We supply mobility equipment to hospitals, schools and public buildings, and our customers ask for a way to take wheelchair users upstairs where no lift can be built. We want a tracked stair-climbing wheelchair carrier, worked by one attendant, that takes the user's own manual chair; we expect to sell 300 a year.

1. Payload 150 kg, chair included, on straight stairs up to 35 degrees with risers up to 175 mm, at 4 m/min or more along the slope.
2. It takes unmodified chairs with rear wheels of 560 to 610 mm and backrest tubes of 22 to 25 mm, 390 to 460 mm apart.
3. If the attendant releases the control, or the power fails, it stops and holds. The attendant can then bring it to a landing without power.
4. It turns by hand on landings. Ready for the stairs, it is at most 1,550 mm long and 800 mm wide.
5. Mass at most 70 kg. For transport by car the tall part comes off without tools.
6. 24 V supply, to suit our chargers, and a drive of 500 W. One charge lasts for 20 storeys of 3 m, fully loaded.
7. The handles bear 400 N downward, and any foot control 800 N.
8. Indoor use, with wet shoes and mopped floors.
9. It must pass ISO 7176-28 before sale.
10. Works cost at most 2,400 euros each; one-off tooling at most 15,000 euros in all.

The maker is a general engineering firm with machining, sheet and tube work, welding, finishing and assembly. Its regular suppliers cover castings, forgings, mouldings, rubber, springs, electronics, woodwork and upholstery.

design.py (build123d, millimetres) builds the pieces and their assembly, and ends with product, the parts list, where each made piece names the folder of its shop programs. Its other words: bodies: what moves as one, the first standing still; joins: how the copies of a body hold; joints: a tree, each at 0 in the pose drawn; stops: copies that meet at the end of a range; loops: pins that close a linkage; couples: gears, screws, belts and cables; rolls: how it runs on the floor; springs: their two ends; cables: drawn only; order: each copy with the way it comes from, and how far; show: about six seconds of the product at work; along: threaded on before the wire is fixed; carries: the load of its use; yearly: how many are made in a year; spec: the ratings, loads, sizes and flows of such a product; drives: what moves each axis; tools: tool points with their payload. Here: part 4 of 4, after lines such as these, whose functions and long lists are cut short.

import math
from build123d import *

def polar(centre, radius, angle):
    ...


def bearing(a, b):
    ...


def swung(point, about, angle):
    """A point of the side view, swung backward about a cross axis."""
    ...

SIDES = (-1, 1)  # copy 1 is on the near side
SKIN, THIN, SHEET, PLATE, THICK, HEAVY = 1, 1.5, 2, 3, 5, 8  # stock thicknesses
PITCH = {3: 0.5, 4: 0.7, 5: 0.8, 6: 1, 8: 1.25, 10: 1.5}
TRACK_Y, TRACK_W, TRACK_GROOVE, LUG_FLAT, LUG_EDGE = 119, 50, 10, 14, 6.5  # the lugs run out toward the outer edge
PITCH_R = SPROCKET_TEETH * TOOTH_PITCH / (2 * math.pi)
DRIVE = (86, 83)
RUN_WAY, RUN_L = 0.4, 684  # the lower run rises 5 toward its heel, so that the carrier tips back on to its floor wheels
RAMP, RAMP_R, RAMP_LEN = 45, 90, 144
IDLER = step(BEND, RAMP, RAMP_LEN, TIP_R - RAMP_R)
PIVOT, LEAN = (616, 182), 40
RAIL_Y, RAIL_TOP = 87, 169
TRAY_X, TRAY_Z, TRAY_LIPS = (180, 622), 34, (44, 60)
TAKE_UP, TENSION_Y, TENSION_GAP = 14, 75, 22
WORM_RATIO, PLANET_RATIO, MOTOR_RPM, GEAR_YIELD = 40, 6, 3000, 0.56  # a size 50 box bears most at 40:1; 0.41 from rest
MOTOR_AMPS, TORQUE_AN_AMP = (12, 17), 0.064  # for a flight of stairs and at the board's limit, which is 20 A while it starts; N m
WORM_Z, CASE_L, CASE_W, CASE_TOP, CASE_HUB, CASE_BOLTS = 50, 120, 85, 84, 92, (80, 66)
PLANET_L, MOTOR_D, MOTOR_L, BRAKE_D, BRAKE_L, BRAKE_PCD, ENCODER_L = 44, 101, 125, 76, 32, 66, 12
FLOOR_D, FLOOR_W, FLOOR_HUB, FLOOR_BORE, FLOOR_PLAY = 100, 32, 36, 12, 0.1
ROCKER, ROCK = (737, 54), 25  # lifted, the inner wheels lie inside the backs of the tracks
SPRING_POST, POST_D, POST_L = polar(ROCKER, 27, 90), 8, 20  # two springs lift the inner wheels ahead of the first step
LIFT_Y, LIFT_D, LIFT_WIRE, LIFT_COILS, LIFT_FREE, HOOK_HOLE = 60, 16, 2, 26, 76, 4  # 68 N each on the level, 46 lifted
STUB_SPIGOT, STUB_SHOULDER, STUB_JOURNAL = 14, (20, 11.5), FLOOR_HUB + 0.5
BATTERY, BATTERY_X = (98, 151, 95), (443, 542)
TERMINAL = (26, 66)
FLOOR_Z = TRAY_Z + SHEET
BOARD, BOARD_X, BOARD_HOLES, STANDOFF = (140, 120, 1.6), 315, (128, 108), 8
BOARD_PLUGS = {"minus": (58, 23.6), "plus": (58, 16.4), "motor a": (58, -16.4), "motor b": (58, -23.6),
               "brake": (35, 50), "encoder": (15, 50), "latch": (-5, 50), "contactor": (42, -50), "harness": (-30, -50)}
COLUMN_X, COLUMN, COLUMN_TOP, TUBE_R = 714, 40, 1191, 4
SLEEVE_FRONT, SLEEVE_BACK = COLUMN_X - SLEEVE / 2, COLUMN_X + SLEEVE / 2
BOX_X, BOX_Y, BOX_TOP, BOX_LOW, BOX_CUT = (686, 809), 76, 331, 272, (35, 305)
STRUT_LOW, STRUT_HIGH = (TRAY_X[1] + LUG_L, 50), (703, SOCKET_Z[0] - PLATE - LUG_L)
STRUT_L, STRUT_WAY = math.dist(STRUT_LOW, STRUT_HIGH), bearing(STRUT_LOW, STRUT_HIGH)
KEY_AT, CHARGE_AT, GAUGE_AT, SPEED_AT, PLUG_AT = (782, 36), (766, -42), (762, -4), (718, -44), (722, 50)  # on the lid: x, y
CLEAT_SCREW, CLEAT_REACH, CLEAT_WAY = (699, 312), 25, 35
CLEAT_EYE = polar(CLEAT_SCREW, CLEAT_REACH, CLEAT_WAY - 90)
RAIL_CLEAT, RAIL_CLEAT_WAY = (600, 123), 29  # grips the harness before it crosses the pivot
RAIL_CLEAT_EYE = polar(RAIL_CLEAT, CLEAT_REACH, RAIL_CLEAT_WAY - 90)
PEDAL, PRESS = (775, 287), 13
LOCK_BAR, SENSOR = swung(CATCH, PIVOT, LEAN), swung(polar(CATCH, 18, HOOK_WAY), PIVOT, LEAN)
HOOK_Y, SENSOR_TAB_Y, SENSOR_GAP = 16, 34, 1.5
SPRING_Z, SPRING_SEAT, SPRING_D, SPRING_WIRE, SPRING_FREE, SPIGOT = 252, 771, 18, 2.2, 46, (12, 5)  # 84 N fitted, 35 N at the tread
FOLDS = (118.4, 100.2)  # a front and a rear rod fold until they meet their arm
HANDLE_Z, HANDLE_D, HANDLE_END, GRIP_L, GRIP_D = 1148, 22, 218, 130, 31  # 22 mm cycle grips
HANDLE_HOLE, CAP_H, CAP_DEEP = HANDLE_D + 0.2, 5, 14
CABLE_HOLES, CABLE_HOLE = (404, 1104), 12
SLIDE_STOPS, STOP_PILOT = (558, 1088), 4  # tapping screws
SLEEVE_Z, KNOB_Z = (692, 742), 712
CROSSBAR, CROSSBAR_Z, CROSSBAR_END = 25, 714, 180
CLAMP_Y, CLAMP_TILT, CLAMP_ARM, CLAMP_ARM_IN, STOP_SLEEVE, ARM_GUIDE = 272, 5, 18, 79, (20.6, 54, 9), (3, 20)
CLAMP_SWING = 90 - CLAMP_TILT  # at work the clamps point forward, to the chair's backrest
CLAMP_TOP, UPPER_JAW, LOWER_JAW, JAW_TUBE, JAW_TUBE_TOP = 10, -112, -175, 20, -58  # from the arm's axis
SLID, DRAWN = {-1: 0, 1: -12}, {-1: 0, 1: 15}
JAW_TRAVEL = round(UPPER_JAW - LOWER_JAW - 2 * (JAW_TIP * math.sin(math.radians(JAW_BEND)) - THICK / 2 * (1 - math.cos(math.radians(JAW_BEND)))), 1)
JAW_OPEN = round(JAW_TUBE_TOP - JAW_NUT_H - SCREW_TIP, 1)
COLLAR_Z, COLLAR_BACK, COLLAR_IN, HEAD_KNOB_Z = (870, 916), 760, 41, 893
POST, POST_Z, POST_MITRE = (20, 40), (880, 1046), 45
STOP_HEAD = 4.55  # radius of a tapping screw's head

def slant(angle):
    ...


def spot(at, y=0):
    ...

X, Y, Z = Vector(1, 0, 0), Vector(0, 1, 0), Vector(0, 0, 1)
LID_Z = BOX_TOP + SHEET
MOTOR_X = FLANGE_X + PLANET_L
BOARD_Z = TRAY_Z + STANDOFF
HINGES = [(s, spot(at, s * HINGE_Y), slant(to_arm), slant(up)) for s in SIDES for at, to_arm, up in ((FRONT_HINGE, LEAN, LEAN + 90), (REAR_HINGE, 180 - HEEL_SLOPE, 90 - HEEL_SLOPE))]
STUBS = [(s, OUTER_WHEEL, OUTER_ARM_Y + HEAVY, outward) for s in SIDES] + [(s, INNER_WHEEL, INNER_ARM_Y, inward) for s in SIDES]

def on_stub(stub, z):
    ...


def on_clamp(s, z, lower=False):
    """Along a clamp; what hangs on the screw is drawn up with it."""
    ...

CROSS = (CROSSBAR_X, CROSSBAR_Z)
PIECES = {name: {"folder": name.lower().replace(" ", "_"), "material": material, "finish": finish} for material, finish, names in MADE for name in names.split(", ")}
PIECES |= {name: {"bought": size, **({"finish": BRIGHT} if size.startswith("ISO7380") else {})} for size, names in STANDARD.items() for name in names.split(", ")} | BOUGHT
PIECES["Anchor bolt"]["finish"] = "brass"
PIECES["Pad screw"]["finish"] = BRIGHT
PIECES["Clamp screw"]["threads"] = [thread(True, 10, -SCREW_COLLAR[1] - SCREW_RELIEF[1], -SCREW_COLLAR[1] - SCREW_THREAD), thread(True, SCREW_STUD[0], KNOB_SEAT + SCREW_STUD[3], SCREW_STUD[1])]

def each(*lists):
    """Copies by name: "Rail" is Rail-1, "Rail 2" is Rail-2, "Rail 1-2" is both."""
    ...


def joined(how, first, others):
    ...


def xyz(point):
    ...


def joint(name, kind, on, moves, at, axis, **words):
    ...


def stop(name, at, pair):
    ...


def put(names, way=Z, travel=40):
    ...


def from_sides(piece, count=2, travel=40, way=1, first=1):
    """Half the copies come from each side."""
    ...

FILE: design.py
def led(names, *path):
    return {"put": each(names) if names[0] != "@" else [names], "path": [xyz(move) for move in path]}


def group(name, *steps):
    return {"group": name, "steps": list(steps)}


def cable(d, colour, body, *corners):
    """Straight runs between corners that are bent to 3.4 d; a name among the corners changes the body."""
    points = []
    for corner in corners:
        if isinstance(corner, str):
            body = corner
        else:
            points.append((body, Vector(corner)))
    ways = [(b - a).normalized() for (_, a), (_, b) in zip(points, points[1:])]
    through = [(*points[0], ways[0])]
    for (body, at), come, go in zip(points[1:], ways, ways[1:]):
        leg = 3.4 * d * math.tan(math.radians(come.get_angle(go) / 2))
        through += [(body, at - come * leg, come), (body, at + go * leg, go)]
    return {"d": d, "finish": f"{colour} rubber", "through": [[b, xyz(at), xyz(way)] for b, at, way in (*through, (*points[-1], ways[-1]))]}


PAIR = tuple(zip((1, 2), SIDES, ("near", "far")))
ROD_NAMES = [f"{s} {end} rod" for s in ("near", "far") for end in ("front", "rear")]
WHEEL_NAMES = [f"{s} {end} wheel" for end in ("outer", "inner") for s in ("near", "far")]
CLAMP_UP = slant(90 - CLAMP_TILT)
CROSSBAR_DOWN, SLIDES_APART, HEADREST_UP = SLEEVE_Z[0] - SLIDE_STOPS[0] - STOP_HEAD, COLLAR_Z[0] - SLEEVE_Z[1], SLIDE_STOPS[1] - STOP_HEAD - COLLAR_Z[1]
ARM_IN, ARM_OUT = CLAMP_Y - CROSSBAR / 2 - CROSSBAR_END - ARM_GUIDE[0], CROSSBAR_END - ARM_GUIDE[1] - CLAMP_ARM_IN - STOP_SLEEVE[1]
TURN = 360 / PITCH[10]  # degrees of a clamp's screw for each mm of its jaw
DRIVE_SPEED = 6 * MOTOR_RPM / WORM_RATIO / PLANET_RATIO

RATED, PEAK = (round(amps * TORQUE_AN_AMP * WORM_RATIO * PLANET_RATIO * GEAR_YIELD) for amps in MOTOR_AMPS)

BODIES = {
    "base": each("Rail 1-2"),
    "drive shaft": each("Drive shaft, Worm wheel, Worm key, Key 1-2, Shaft spacer 1-2, Drive bearing inner 1-2, Sprocket 1-2, Sprocket washer 1-2, Sprocket bolt 1-2"),
    "worm": each("Worm, Planet carrier"),
    "rotor": each("Motor rotor, Brake disc, Encoder magnet"),
    **{f"{name} idler": each(f"Idler {k}, Idler bearing outer {2 * k - 1}-{2 * k}") for k, _, name in PAIR},
    "rocker": each("Rocker shaft, Rocker tube, Rocker bolt 1-2, Rocker nut 1-2, Inner arm 1-2, Spring post 1-2, Outer arm 1-2, Arm washer 1-2, Arm bolt 1-2, Jack screw 1-2, Stub axle 1-4, Wheel washer 1-4, Wheel bolt 1-4"),
    **{name: each(f"Wheel centre {k}, Wheel tread {k}") for k, name in enumerate(WHEEL_NAMES, 1)},
    "column": each("Foot box, Foot wall, Spine 1-2, Socket, Socket collar, Socket floor, Pivot tube, Bush 3-4, Stop tab 1-2, Stop screw 1-2, Stop nut 1-2, Lid rail 1-2, Socket nut, Column knob, Lid, Lid screw 1-4",
                   "Speed switch, Speed switch rocker, Charge gauge, Charging socket, Column socket, Panel nut 1-2, Column plug, Key switch, Key switch nut, Switch key, Key tag",
                   "Terminal block, Block screw 1-2, Cable cleat 1, Cleat screw 1, Strut lug 3-4, Strut pin 2, Strut clip 2, Spigot 1, Pedal spring, Beam seat 1-2, Beam bolt 1-4",
                   "Beam, Beam pad 1-2, Inner plate 1-2, Arm plate 1-2, Top strip 1-2, Heel strip 1-2, Belly strip 1-2, Tongue 1-4, Rod stop 1-4, Peg 1-2, Friction washer 1-4, Hinge washer 1-8, Hinge bolt 1-4, Hinge nut 1-4",
                   "Column, Handlebar, Grip 1-2, Thumb switch, Thumb switch top, Thumb switch screw, Column cap, Stop switch, Stop switch rocker, Grommet 1-2, Slide stop 1-2"),
    "strut rod": each("Gas spring rod"),
    "strut tube": each("Gas spring tube"),
    "pedal": each("Hook 1-2, Tread, Pedal hub, Pedal pin, Hub pin, Spring seat, Spigot 2"),
    **{name: each(f"Rod {k}, Rod lug {k}, Rod plug {k}, Rod plug {k + 4}") for k, name in enumerate(ROD_NAMES, 1)},
    "crossbar": each("Sleeve, Crossbar, Slide knob 1, Weld nut 1-3, Belt tab 1-2, Belt anchor 1-2, Anchor bolt 1-2, Anchor nut 1-2, Short strap, Long strap, Buckle, Arm guide 1-2, Friction pad 1-2, Friction screw 1-2"),
    **{f"{name} clamp": each(f"Clamp arm {k}, Stop sleeve {k}, Sleeve pin {k}, Clamp tube {k}, Clamp lid {k}, Thrust washer {k}, Jaw {k}, Jaw pad {k}") for k, _, name in PAIR},
    **{f"{name} screw": each(f"Clamp screw {k}, Clamp knob {k}, Knob pin {k}, Jaw washer {k}, Jaw screw {k}") for k, _, name in PAIR},
    **{f"{name} jaw": each(f"Jaw tube {k}, Jaw nut {k}, Jaw {k + 2}, Jaw pad {k + 2}") for k, _, name in PAIR},
    "headrest": each("Collar, Bridge, Slide knob 2, Gate bolt, Wing screw, Post, Post foot, Post plug, Pad plate, Pad board, Pad foam, Pad cover, Pad piping, Pad screw 1-4"),
}

WELDS = [  # MIG fillets; the cover's seams are TIG, ground flush; nuts are projection-welded
    ("Rail 1-2", "Tray, Nose tie, Cross bar, Lock bar 1-2"), ("Lock bar", "Sensor tab"), ("Tray", "Strut lug 1-2"), ("Saddle", "Saddle nut 1-4"),
    ("Cover top", "Cover nose, Side plate 1-2"), ("Cover nose", "Side plate 1-2"), ("Rocker tube", "Inner arm 1-2"),
    ("Foot box", "Foot wall, Pivot tube, Beam seat 1-2, Stop tab 1-2, Lid rail 1-2"), ("Spine 1-2", "Socket, Pivot tube"), ("Socket", "Socket collar, Socket floor, Foot wall, Spigot 1"),
    ("Foot wall", "Socket nut"), ("Socket floor", "Strut lug 3-4"), ("Hook 1-2", "Pedal hub, Tread, Spring seat"), ("Spring seat", "Spigot 2"),
    ("Column", "Handlebar"), ("Sleeve", "Crossbar, Weld nut 1"), ("Crossbar", "Weld nut 2-3, Belt tab 1-2"), ("Post", "Collar, Post foot, Pad plate"),
    *[pair for k in range(1, 5) for pair in ((f"Rod {k}", f"Rod lug {k}"), (f"Tongue {k}", f"Rod stop {k}"))],
    *[pair for k in (1, 2) for pair in (
        (f"Rail {k}", f"Runner {k}, Rocker boss {k}, Tension lug {k}, Stop pin {k}"), (f"Skirt {k}", f"Runner {k}, Rocker boss {k}, Stop pin {k}"),
        (f"Outer arm {k}", f"Stub axle {k}"), (f"Inner arm {k}", f"Stub axle {k + 2}, Spring post {k}"), (f"Spine {k}", f"Beam seat {k}"), ("Beam", f"Beam pad {k}, Inner plate {k}, Arm plate {k}"),
        (f"Inner plate {k}, Arm plate {k}", f"Top strip {k}, Heel strip {k}, Belly strip {k}, Tongue {2 * k - 1}-{2 * k}, Rod stop {2 * k - 1}-{2 * k}"), (f"Tongue {2 * k}", f"Peg {k}"),
        (f"Top strip {k}", f"Tongue {2 * k - 1}"), (f"Clamp tube {k}", f"Clamp arm {k}, Clamp lid {k}, Jaw {k}"), (f"Jaw tube {k}", f"Jaw nut {k}, Jaw {k + 2}"))],
]
PRESSED = [
    ("Tray", "Standoff 1-4"), ("Cover top", "Clinch nut"), ("Pivot tube", "Bush 3-4"), ("Motor rotor", "Encoder magnet"), ("Drive shaft", "Drive bearing inner 1-2"),
    ("Handlebar", "Grip 1-2"), ("Post", "Post plug"), ("Pedal pin", "Hub pin"), *[(f"Rod {k}", f"Rod plug {k}, Rod plug {k + 4}") for k in range(1, 5)],
    *[pair for k in (1, 2) for pair in ((f"Rocker boss {k}", f"Bush {k}"), (f"Bearing housing {k}", f"Drive bearing outer {k}"), (f"Idler {k}", f"Idler bearing outer {2 * k - 1}-{2 * k}"),
                                        (f"Rail {k}", f"Shoe pin {k}"), (f"Strut pin {k}", f"Strut clip {k}"), (f"Clamp arm {k}", f"Sleeve pin {k}"), (f"Clamp screw {k}", f"Knob pin {k}"))],
]
SNAPPED = [("Lid", "Speed switch, Charge gauge"), ("Column cap", "Stop switch"), ("Column", "Grommet 1-2"), ("Pivot shaft", "Pivot circlip 1-2"), ("Nose tie", "Wind plug"), ("Crank clip 1-2", "Hand crank")]
GLUED = [("Column", "Column cap"), ("Crossbar", "Arm guide 1-2"), ("Pad board", "Pad foam, Pad cover"), *[(f"Rail {k}", f"Battery cushion {k}") for k in (1, 2)], *[(f"Jaw {k}", f"Jaw pad {k}") for k in range(1, 5)],
         ("Hatch", "Crank clip 1-2"), ("Tray", "Heat pad"), ("Track guard 1", "Guard trim 1-2"), ("Track guard 2", "Guard trim 3-4")]
JOINS = [join for how, pairs in (("weld", WELDS), ("press", PRESSED), ("snap", SNAPPED), ("glue", GLUED), ("clamp", [("Handlebar", "Thumb switch")]),
                                 ("sew", [("Pad cover", "Pad piping")]), ("tie", [("Battery strap 1-2", "Tray, Battery 1-2")]))
         for pair in pairs for join in joined(how, *pair)]

JOINTS = [
    joint("tracks", "hinge", "base", "drive shaft", spot(DRIVE), Y),
    joint("worm", "hinge", "base", "worm", spot(DRIVE) + Z * WORM_Z, X),
    joint("rotor", "hinge", "base", "rotor", spot(DRIVE) + Z * WORM_Z + X * MOTOR_X, X),
    *[joint(f"{name} idler", "hinge", "base", f"{name} idler", spot(IDLER, s * TRACK_Y), Y) for _, s, name in PAIR],
    joint("rocker", "hinge", "base", "rocker", spot(ROCKER), Y, range=[-ROCK, ROCK], holds_by="load"),
    *[joint(name, "hinge", "rocker", name, on_stub(stub, STUB_SHOULDER[1] + FLOOR_HUB / 2).position, Y) for name, stub in zip(WHEEL_NAMES, STUBS)],
    joint("lean", "hinge", "base", "column", spot(PIVOT), Y, range=[0, LEAN], after={"pedal": PRESS}, holds_by=each("Foot box, Lock bar 2")),  # the gas spring holds it up against this stop; leaned back, the hooks hold it
    joint("strut eye", "hinge", "base", "strut rod", spot(STRUT_LOW), Y),
    joint("strut", "slide", "strut rod", "strut tube", spot(STRUT_HIGH), slant(STRUT_WAY), range=[round(math.dist(STRUT_LOW, swung(STRUT_HIGH, PIVOT, LEAN)) - STRUT_L - 1), 1]),
    joint("pedal", "hinge", "column", "pedal", spot(PEDAL), Y, range=[0, PRESS]),
    *[joint(name, "hinge", "column", name, at, (Y * s).cross(to_arm), range=[0, FOLDS[k % 2]], after={"pedal": PRESS, "lean": LEAN} if k % 2 == 0 else {}, holds_by=each(f"Friction washer {k + 1}, Rod lug {k + 1}"))
      for k, (name, (s, at, to_arm, _)) in enumerate(zip(ROD_NAMES, HINGES))],
    joint("crossbar", "slide", "column", "crossbar", (COLUMN_X, 0, KNOB_Z), Z, range=[-CROSSBAR_DOWN, SLIDES_APART + HEADREST_UP], after={"headrest": HEADREST_UP}, holds_by=each("Slide knob 1, Column")),
    joint("headrest", "slide", "column", "headrest", (COLUMN_X, 0, HEAD_KNOB_Z), Z, range=[-SLIDES_APART, HEADREST_UP], holds_by=each("Slide knob 2, Column")),
    *[j for k, s, name in PAIR for j in (
        joint(f"{name} clamp", "turn-slide", "crossbar", f"{name} clamp", spot(CROSS, s * CROSSBAR_END), Y * s, range=[-ARM_IN - SLID[s], ARM_OUT - SLID[s]], after={f"{name} clamp.turn": s * CLAMP_SWING},
              holds_by=each(f"Friction pad {k}, Clamp arm {k}")),
        joint(f"{name} screw", "hinge", f"{name} clamp", f"{name} screw", on_clamp(s, CLAMP_TOP).position, -CLAMP_UP, range=[-TURN * (JAW_OPEN + DRAWN[s]), TURN * (JAW_TRAVEL - DRAWN[s])]),
        joint(f"{name} jaw", "slide", f"{name} clamp", f"{name} jaw", on_clamp(s, JAW_TUBE_TOP).position, CLAMP_UP, range=[-JAW_OPEN - DRAWN[s], JAW_TRAVEL - DRAWN[s]]))],
]
STOPS = [
    stop("rocker", -ROCK, "Inner arm, Stop pin"), stop("rocker", ROCK, "Inner arm, Lock bar"),
    stop("lean", 0, "Foot box, Lock bar 2"), stop("lean", LEAN, "Stop screw, Stop pin 1"), stop("pedal", 0, "Hook, Socket"), stop("pedal", PRESS, "Hook, Socket floor"),
    *[end for k, name in enumerate(ROD_NAMES, 1) for end in (stop(name, 0, f"Rod {k}, Rod stop {k}"), stop(name, FOLDS[(k + 1) % 2], f"Rod {k}, Arm plate {(k + 1) // 2}"))],
    stop("crossbar", -CROSSBAR_DOWN, "Sleeve, Slide stop 1"), stop("crossbar", SLIDES_APART + HEADREST_UP, "Sleeve, Collar"), stop("headrest", -SLIDES_APART, "Collar, Sleeve"), stop("headrest", HEADREST_UP, "Collar, Slide stop 2"),
    *[end for k, s, name in PAIR for end in (stop(f"{name} clamp.slide", -ARM_IN - SLID[s], f"Clamp tube {k}, Arm guide {k}"), stop(f"{name} clamp.slide", ARM_OUT - SLID[s], f"Stop sleeve {k}, Arm guide {k}"),
                                             stop(f"{name} jaw", JAW_TRAVEL - DRAWN[s], f"Jaw {k + 2}, Jaw {k}"), stop(f"{name} jaw", -JAW_OPEN - DRAWN[s], f"Jaw nut {k}, Jaw washer {k}"))],
]
COUPLES = [
    {"follows": "worm", "drive": "tracks", "ratio": WORM_RATIO, "between": each("Worm, Worm wheel"), "unit": True},
    {"follows": "rotor", "drive": "worm", "ratio": PLANET_RATIO, "between": each("Motor rotor, Planet carrier"), "unit": True},
    *[{"follows": f"{name} idler", "drive": "tracks", "between": each(f"Idler {k}, Sprocket {k}"), "belt": f"{name.title()} track-1"} for k, _, name in PAIR],
    *[{"follows": f"{name} jaw", "drive": f"{name} screw", "ratio": 1 / TURN, "between": each(f"Jaw nut {k}, Clamp screw {k}")} for k, _, name in PAIR],
]


def arm_steps(k, s):
    front, rear = HINGES[2 * k - 2:2 * k]
    return [put(f"Inner plate {k}", Y * s), put(f"Arm plate {k}", Y * s), put(f"Top strip {k}", front[3]), put(f"Belly strip {k}", -front[3], 80), put(f"Heel strip {k}", rear[3]),
            put(f"Tongue {2 * k - 1}", front[3]), put(f"Tongue {2 * k}", rear[3]), put(f"Rod stop {2 * k - 1}", -front[2]), put(f"Rod stop {2 * k}", -rear[2]), put(f"Peg {k}", rear[3])]


def rod_steps(k, hinge):
    s, _, to_arm, up = hinge
    return [group(f"rod {k}", put(f"Rod {k}"), put(f"Rod lug {k}", to_arm), put(f"Rod plug {k}", Y * s, 20), put(f"Rod plug {k + 4}", -Y * s, 20)), put(f"Friction washer {k}", -up, 10), put(f"@rod {k}", -up, 40),
            put(f"Hinge washer {k}", up, 10), put(f"Hinge bolt {k}", up, 35), put(f"Hinge washer {k + 4}", -up, 16), put(f"Hinge nut {k}", -up, 16)]


def wheel_steps(k, way):
    return [put(f"Wheel centre {k}, Wheel tread {k}", way, 40), put(f"Wheel washer {k}", way, 5), put(f"Wheel bolt {k}", way, 14)]


def clamp_steps(k, s):
    return [group(f"jaw {k}", put(f"Jaw tube {k}"), put(f"Jaw nut {k}", CLAMP_UP), put(f"Jaw {k + 2}", -CLAMP_UP), put(f"Jaw pad {k + 2}", CLAMP_UP)),
            group(f"clamp {k}", put(f"Clamp tube {k}"), put(f"Clamp arm {k}", -Y * s), put(f"Clamp lid {k}", CLAMP_UP), put(f"Jaw {k}", -CLAMP_UP), put(f"Jaw pad {k}", -CLAMP_UP),
                  put(f"Clamp screw {k}", -CLAMP_UP, 150), put(f"Thrust washer {k}", CLAMP_UP), put(f"Clamp knob {k}", CLAMP_UP), put(f"Knob pin {k}", slant(-CLAMP_TILT), 20),
                  put(f"@jaw {k}", -CLAMP_UP, 80), put(f"Jaw washer {k}", -CLAMP_UP, 120), put(f"Jaw screw {k}", -CLAMP_UP, 130),
                  put(f"Arm guide {k}", -Y * s, 110), put(f"Stop sleeve {k}", -Y * s, 60), put(f"Sleeve pin {k}", X, 25)),
            put(f"@clamp {k}", Y * s, 110), put(f"Friction pad {k}", -Z, 15), put(f"Friction screw {k}", -Z, 15)]


ORDER = [
    # frame
    put("Rail 1"), put("Tray, Nose tie, Cross bar, Lock bar 1-2", Y, 10), put("Sensor tab", slant(bearing(LOCK_BAR, SENSOR))), put("Rail 2", Y, 10), put("Tension lug 1-2, Strut lug 1-2", X),
    *from_sides("Runner"), *from_sides("Skirt"), *from_sides("Rocker boss", travel=70), *from_sides("Stop pin", travel=90),
    put("Standoff 1-4", -Z, 10), *from_sides("Shoe pin", travel=15), put("Wind plug", -X, 10),
    put("Guide 1-2", -Z), put("Guide screw 1-10", slant(RUN_WAY - 90), 15),
    # electrics
    put("Heat pad", Z, 150), put("Control board", Z, 150), put("Board screw 1-4", Z, 10), put("Contactor, Fuse holder", Z, 80), *from_sides("Switchgear screw", 4),
    led("Cable cleat 2", Y * 20, Z * 120), put("Cleat screw 2", -Y, 70),
    # drive
    group("gearmotor", put("Reducer case, Rating plate, Worm wheel, Worm"), put("Planet case, Planet carrier, Motor stator, Motor rotor", X), put("Flange screw 1-4", X, 200), put("Brake body, Brake disc, Brake lever", X, 50),
          put("Brake screw 1-3", X, 45), put("Encoder case, Encoder magnet", X, 15), put("Encoder screw 1-2", X, 10), group("saddle", put("Saddle"), *from_sides("Saddle nut", 4, 10, -1)), put("@saddle", Z, 130), put("Reducer bolt 1-4", Z, 20),
          group("shaft", put("Drive shaft"), put("Worm key", X)), put("@shaft", Y, 240), *from_sides("Shaft spacer", travel=100),
          *[s for k, y, _ in PAIR for s in (group(f"bearing {k}", put(f"Bearing housing {k}"), put(f"Drive bearing outer {k}, Drive bearing inner {k}", -Y * y)), put(f"@bearing {k}", Y * y, 80))],
          put("Key 1-2", X, 8), *from_sides("Sprocket", travel=60), *from_sides("Sprocket washer"), *from_sides("Sprocket bolt")),
    put("@gearmotor", Z, 160), put("Shim 1-2", Z, 120), *from_sides("Housing screw", 8, 70), *from_sides("Saddle screw", 4, 70),
    # idlers and tracks
    led("Idler shaft", -X * (TAKE_UP + 2), Y * 290), put("Tension bolt 1-2", X, 45),
    *[s for k, y, _ in PAIR for s in (
        put(f"Idler spacer {2 * k - 1}", Y * y, 50),
        group(f"idler {k}", put(f"Idler {k}"), put(f"Idler bearing outer {2 * k - 1}, Idler bearing inner {2 * k - 1}", -Y * y), put(f"Idler spacer {2 * k}", Y * y), put(f"Idler bearing outer {2 * k}, Idler bearing inner {2 * k}", Y * y)),
        put(f"@idler {k}", Y * y, 60))],
    put("Ramp guide 1-2", -Z), put("Ramp rib 1-2", -Z), put("Guide screw 11-12", slant(RUN_WAY - 90), 15), put("Guide screw 13-16", slant(RAMP - 90), 15),
    *from_sides("Idler washer"), *from_sides("Idler bolt"), {"put": each("Near track, Far track"), "in_place": "wound"},  # endless: slipped on from the side, with the idlers let in
    put("Battery cushion 1-2", Z, 140), put("Battery 1-2", Z, 140), {"put": each("Battery strap 1-2"), "in_place": "threaded"},
    # column foot with pedal and panel
    group("pedal", put("Pedal hub"), *from_sides("Hook"), put("Spring seat", -X), put("Spigot 2", -X), put("Tread", Z)),
    group("panel", put("Lid"), put("Speed switch, Speed switch rocker"), put("Charge gauge"), put("Charging socket, Column socket", -Z), put("Panel nut 1-2"), put("Key switch, Switch key, Key tag"), put("Key switch nut", -Z)),
    group("foot", put("Socket"), put("Socket collar", X, 60), put("Socket floor", -Z), put("Strut lug 3-4", -Z), put("Spigot 1", X), *from_sides("Spine"), put("Foot wall", -X), put("Socket nut", -X), put("Foot box", X, 230),
          put("Pivot tube", Y, 180), put("Beam seat 1-2", slant(LEAN + 90), 80), put("Stop tab 1-2", -Z), put("Lid rail 1-2"),
          *from_sides("Bush", first=3), put("Stop nut 1-2", -Z, 30), put("Stop screw 1-2", -Z, 45),
          put("Pedal spring", X, 90), put("@pedal", X, 110), put("Pedal pin", Y, 110), put("Hub pin", X, 110),
          led("Terminal block, Cable cleat", Y * 20, Z * 60), put("Block screw 1-2, Cleat screw", -Y, 10), put("@panel"), put("Lid screw 1-4", Z, 10)),
    put("@foot", Z, 250), put("Pivot shaft", Y, 300), *from_sides("Shoe", travel=60), *from_sides("Pivot circlip", travel=10),
    led("Gas spring tube, Gas spring rod", X * 20, -slant(STRUT_WAY) * 240), led("Strut pin 1-2", -Y * 28, -Z * 60, -slant(STRUT_WAY) * 200), led("Strut clip 1-2", Y * 14, -Z * 60, -slant(STRUT_WAY) * 200),
    # cover
    group("cover", put("Cover top"), put("Cover nose", -X), *from_sides("Side plate"), put("Clinch nut", -Z, 5)),
    put("@cover", Z, 300), *from_sides("Cover screw", 10), group("hatch", put("Hatch"), put("Crank clip 1-2", -Z), put("Hand crank", -Z)), put("@hatch", Z, 30), put("Hatch knob", Z, 10),
    *from_sides("Track guard", travel=10), *from_sides("Guard screw", 4), *from_sides("Guard trim", 4, 10),
    # cradle
    group("cradle", put("Beam"), put("Beam pad 1-2", slant(LEAN - 90)), *[s for k, y, _ in PAIR for s in arm_steps(k, y)], *[s for k, hinge in enumerate(HINGES, 1) for s in rod_steps(k, hinge)]),
    led("@cradle", slant(LEAN + 90) * 60, Z * 350), put("Beam bolt 1-4", slant(LEAN - 90), 300), led("Latch switch", -Y * 34, -Z * 100), led("Latch switch nut", Y * 18, -Z * 100),
    # rocker and floor wheels
    group("fork", put("Rocker tube"), *from_sides("Inner arm"), *from_sides("Spring post", travel=30), *from_sides("Stub axle", way=-1, first=3, travel=10), *wheel_steps(3, Y), *wheel_steps(4, -Y)),
    put("@fork", -Z, 130), *from_sides("Bush"), put("Rocker shaft", Y, 320), put("Rocker bolt 1-2", -Z, 45), led("Rocker nut 1-2", Z * 13.3, -X * 45, -Z * 90), put("Rocker spring 1-2", -Z, 90),
    *[s for k, y, _ in PAIR for s in (group(f"outer arm {k}", put(f"Outer arm {k}"), put(f"Stub axle {k}", Y * y), *wheel_steps(k, Y * y)), put(f"@outer arm {k}", Y * y, 10))],
    *from_sides("Arm washer"), *from_sides("Arm bolt"), *from_sides("Jack screw", travel=10),
    # column
    group("crossbar", put("Sleeve"), put("Crossbar", -X), put("Weld nut 1", X), put("Weld nut 2-3, Belt tab 1-2", -Z), *[s for k, y, _ in PAIR for s in clamp_steps(k, y)]),
    group("headrest", put("Collar"), put("Post", -X), put("Post foot", slant(-90 - POST_MITRE)), put("Pad plate", -X), put("Post plug"), group("pad", put("Pad board"), put("Pad foam", -X), put("Pad cover", -X), put("Pad piping", -X)), put("@pad", -X), put("Pad screw 1-4", X, 15),
          put("Bridge", X), put("Gate bolt", Y, 15), put("Wing screw", -Y, 15)),
    group("mast", put("Column"), put("Handlebar", Y, 250), put("Column cap"), put("Stop switch, Stop switch rocker"), put("Thumb switch, Thumb switch top", Y, 190), put("Thumb switch screw", Z, 60), *from_sides("Grip", travel=135),
          put("@headrest", -Z, 820), put("@crossbar", -Z, 520), put("Slide knob 1-2", X, 35), put("Slide stop 1-2, Grommet 1-2", Y, 15),
          put("Belt anchor 1-2", -Z), *from_sides("Anchor bolt", travel=25), *[led(f"Anchor nut {k}", -Y * s * 15, -X * 60) for k, s, _ in PAIR],
          put("Buckle", -Z), {"put": each("Short strap, Long strap"), "in_place": "threaded"}),
    put("@mast", Z, 100), put("Column knob", -X, 62), put("Column plug", Z, 15),
]


def plug(name, rise):
    """Where a cable leaves one of the board's sockets, and a corner above it."""
    u, v = BOARD_PLUGS[name]
    return (BOARD_X + u, v, BOARD_Z + BOARD[2]), (BOARD_X + u, v, BOARD_Z + rise)


def pole(battery, s, rise=5):
    return (BATTERY_X[battery] + s * TERMINAL[0], TERMINAL[1], FLOOR_Z + BATTERY[2] + rise)


MOTOR_Z, BESIDE = DRIVE[1] + WORM_Z, RAIL_Y - 6

# Rails: 24 V from two 12 V 12 Ah batteries in series, through the 30 A fuse to the board's J1; 20 A peak, on 4 mm2 leads.
#   Control 24 V, 2 A: through the board's fuse and the key. Logic 5 V, 0.1 A: the board's regulator.
# Motor: a full bridge of MOSFETs that rectifies in step, with a shunt in the motor's lead and a thermistor; socket J2, through the contactor. Encoder, 5 V: J4. Latch switch, 24 V: J5.
# Contactor coil, 0.2 A, J7, and brake, 0.6 A, J3: fed through key, stop switch and thumb switch in series, and switched at their low ends by the controller.
#   Any of the four opens the motor's lead and lets the brake close.
# Harness, J6: key, stop switch, up and down (24 V while pressed), speed switch, charge gauge and charging socket (3 A, fused; its third pin stops the drive).
#   The column's plug carries stop, up and down.
CABLES = [
    cable(4, "black", "base", pole(0, -1), (381, 61, 136), (381, 61, 72), *plug("minus", 30)[::-1]),
    cable(4, "red", "base", pole(0, 1), (sum(BATTERY_X) / 2, TERMINAL[1], 146), pole(1, -1)),
    cable(4, "red", "base", pole(1, 1), pole(1, 1, 30), (374, 77, 161), (374, 77, 144)),
    cable(4, "red", "base", (354, 77, 108), (354, 77, 86), *plug("plus", 40)[::-1]),
    cable(4, "red", "base", *plug("motor a", 44), (374, -72, 82), (374, -72, 110)),
    cable(4, "red", "base", (354, -72, 110), (354, -72, 80), (292, -55, 78), (292, -55, MOTOR_Z - 12)),
    cable(4, "black", "base", *plug("motor b", 30), (278, -36, 74), (278, -57, 98), (278, -57, MOTOR_Z - 12)),
    cable(3, "black", "base", *plug("brake", MOTOR_Z - BOARD_Z), (BOARD_X + BOARD_PLUGS["brake"][0], BRAKE_D / 2, MOTOR_Z)),
    cable(3, "grey", "base", *plug("encoder", 26), (345, 0, 68), (374, 0, 68), (374, 0, MOTOR_Z - 18)),
    cable(3, "grey", "base", *plug("latch", 28), (335, BESIDE, 70), (400, BESIDE, 70), (600, BESIDE, 104), (630, BESIDE, 104), (660, 66, 106), spot(SENSOR, 66), spot(SENSOR, HOOK_Y + THICK + SENSOR_GAP + 32)),
    cable(3, "grey", "base", *plug("contactor", 20), (330, -58, 62), (330, -58, 118), (344, -63, 118)),
    cable(7, "black", "base", *plug("harness", 27), (320, -BESIDE, 69), *[spot(polar(RAIL_CLEAT_EYE, along, RAIL_CLEAT_WAY), -BESIDE) for along in (-60, 16)], (680, -67, 118), "column", (676, -67, 215), spot(polar(CLEAT_EYE, -34, CLEAT_WAY), -67),
          spot(polar(CLEAT_EYE, 18.3, CLEAT_WAY), -67)),
    *[cable(2, colour, "column", (SPEED_AT[0] + x, -61, 304), (SPEED_AT[0] + x, SPEED_AT[1], 304), (SPEED_AT[0] + x, SPEED_AT[1], LID_Z - 18)) for colour, x in (("grey", 2), ("black", 6))],
    cable(3, "grey", "column", (748, -61, 307), (*CHARGE_AT, 307), (*CHARGE_AT, BOX_TOP - 9)),
    *[cable(2, colour, "column", (742 + x, -61, 308), (758 + x, -36, 308), (GAUGE_AT[0] + x, GAUGE_AT[1], 308), (GAUGE_AT[0] + x, GAUGE_AT[1], LID_Z - 14)) for colour, x in (("red", -3), ("black", 0))],
    cable(3, "grey", "column", (751, -67, 313), (KEY_AT[0], -64, 313), (KEY_AT[0], KEY_AT[1] - 8, 313)),
    cable(4, "grey", "column", (738, -61, 315), (743, -36, 316), (743, 32, 316), (*PLUG_AT, 306), (*PLUG_AT, BOX_TOP - 9)),
    cable(5, "black", "column", (*PLUG_AT, BOX_TOP + 40), (*PLUG_AT, 448), (718, 83, 448), (COLUMN_X, 83, CABLE_HOLES[0]), (COLUMN_X, -4, CABLE_HOLES[0]), (COLUMN_X, -4, 1080), (728.5, -4, 1120), (728.5, -2, 1163),
          (717, -2, COLUMN_TOP + CAP_H - 14)),
    cable(3, "black", "column", (711, 2, COLUMN_TOP + CAP_H - 14), (699.5, 0, 1163), (699.5, -6, 1130), (COLUMN_X, -8, CABLE_HOLES[1]), (COLUMN_X, 53, CABLE_HOLES[1]), (COLUMN_X, 53, HANDLE_Z - 21)),
]
PAYLOAD, PAYLOAD_AT = 150, (400, 662)  # chair and passenger, kg; their mass centre when the clamps have drawn the backrest to the crossbar
# Leaned back, the whole weight's plumb line meets the tracks at x = 390 on 30 degrees and at 325 on 35. With 175 mm risers the lowest nosing
# can lie at 436 on 30 degrees and at 390 on 35: on both the attendant bears up to 90 N on the handlebar, and never lets go.

product = {
    "name": "Tracked stair-climbing wheelchair carrier",
    "yearly": 300,
    "pieces": PIECES,
    "bodies": BODIES,
    "joins": JOINS,
    "joints": JOINTS,
    "stops": STOPS,
    "loops": [{"between": ["strut tube", "column"], "at": xyz(spot(STRUT_HIGH)), "axis": xyz(Y)}],
    "couples": COUPLES,
    "springs": [{"copy": "Pedal spring-1", "from": ["column", [SLEEVE_BACK, 0, SPRING_Z]], "to": ["pedal", [SPRING_SEAT, 0, SPRING_Z]]},
                *[{"copy": f"Rocker spring-{k}", "from": ["base", [TRAY_X[1], s * LIFT_Y, SPRING_POST[1]]], "to": ["rocker", xyz(spot(SPRING_POST, s * LIFT_Y) - X * POST_D / 2)]} for k, s, _ in PAIR]],
    "cables": CABLES,
    "rolls": {"along": [1, 0, 0], "wheels": [[name, f"Wheel tread-{k}"] for k, name in enumerate(WHEEL_NAMES, 1)]},  # on the level, tipped back by up to 7 degrees; on stairs it runs on its tracks
    "order": ORDER,
    "drives": [{"joint": "tracks", "by": each("Motor stator, Motor rotor"), "rated": RATED, "peak": PEAK, "speed": DRIVE_SPEED, "brake": True}],
    "tools": [{"on": "Beam-1", "at": xyz(spot(PAYLOAD_AT)), "payload_kg": PAYLOAD}],  # the chair stands on the four rods and is held by the clamps
    "carries": [{"on": each("Rod 1-4"), "newtons": 10 * PAYLOAD}],
    "show": [
        {"move": {"crossbar": 70, "headrest": 100, **{f"{name} clamp.turn": s * CLAMP_SWING for _, s, name in PAIR}}, "seconds": 0.9},
        {"move": {f"{name} clamp.slide": -35 - SLID[s] for _, s, name in PAIR}, "seconds": 0.4},
        {"move": {"near screw": 28 * TURN, "far screw": (28 - DRAWN[1]) * TURN, "pedal": PRESS}, "seconds": 0.8},
        {"move": {"lean": LEAN}, "seconds": 1.4},
        {"move": {"pedal": 0}, "seconds": 0.3},
        {"move": {"tracks": 225, "roll": round(math.radians(225) * PITCH_R)}, "seconds": 3, "steady": True},
    ],
    "spec": {"grams": 62000, "volts": 24, "watts": 500,
             "loads": [{"joint": "tracks", "newton_metres": PEAK}, {"on": "Tread-1", "newtons": 800, "way": [0, 0, -1]}, {"on": "Handlebar-1", "newtons": 400, "way": [0, 0, -1]}]},
}
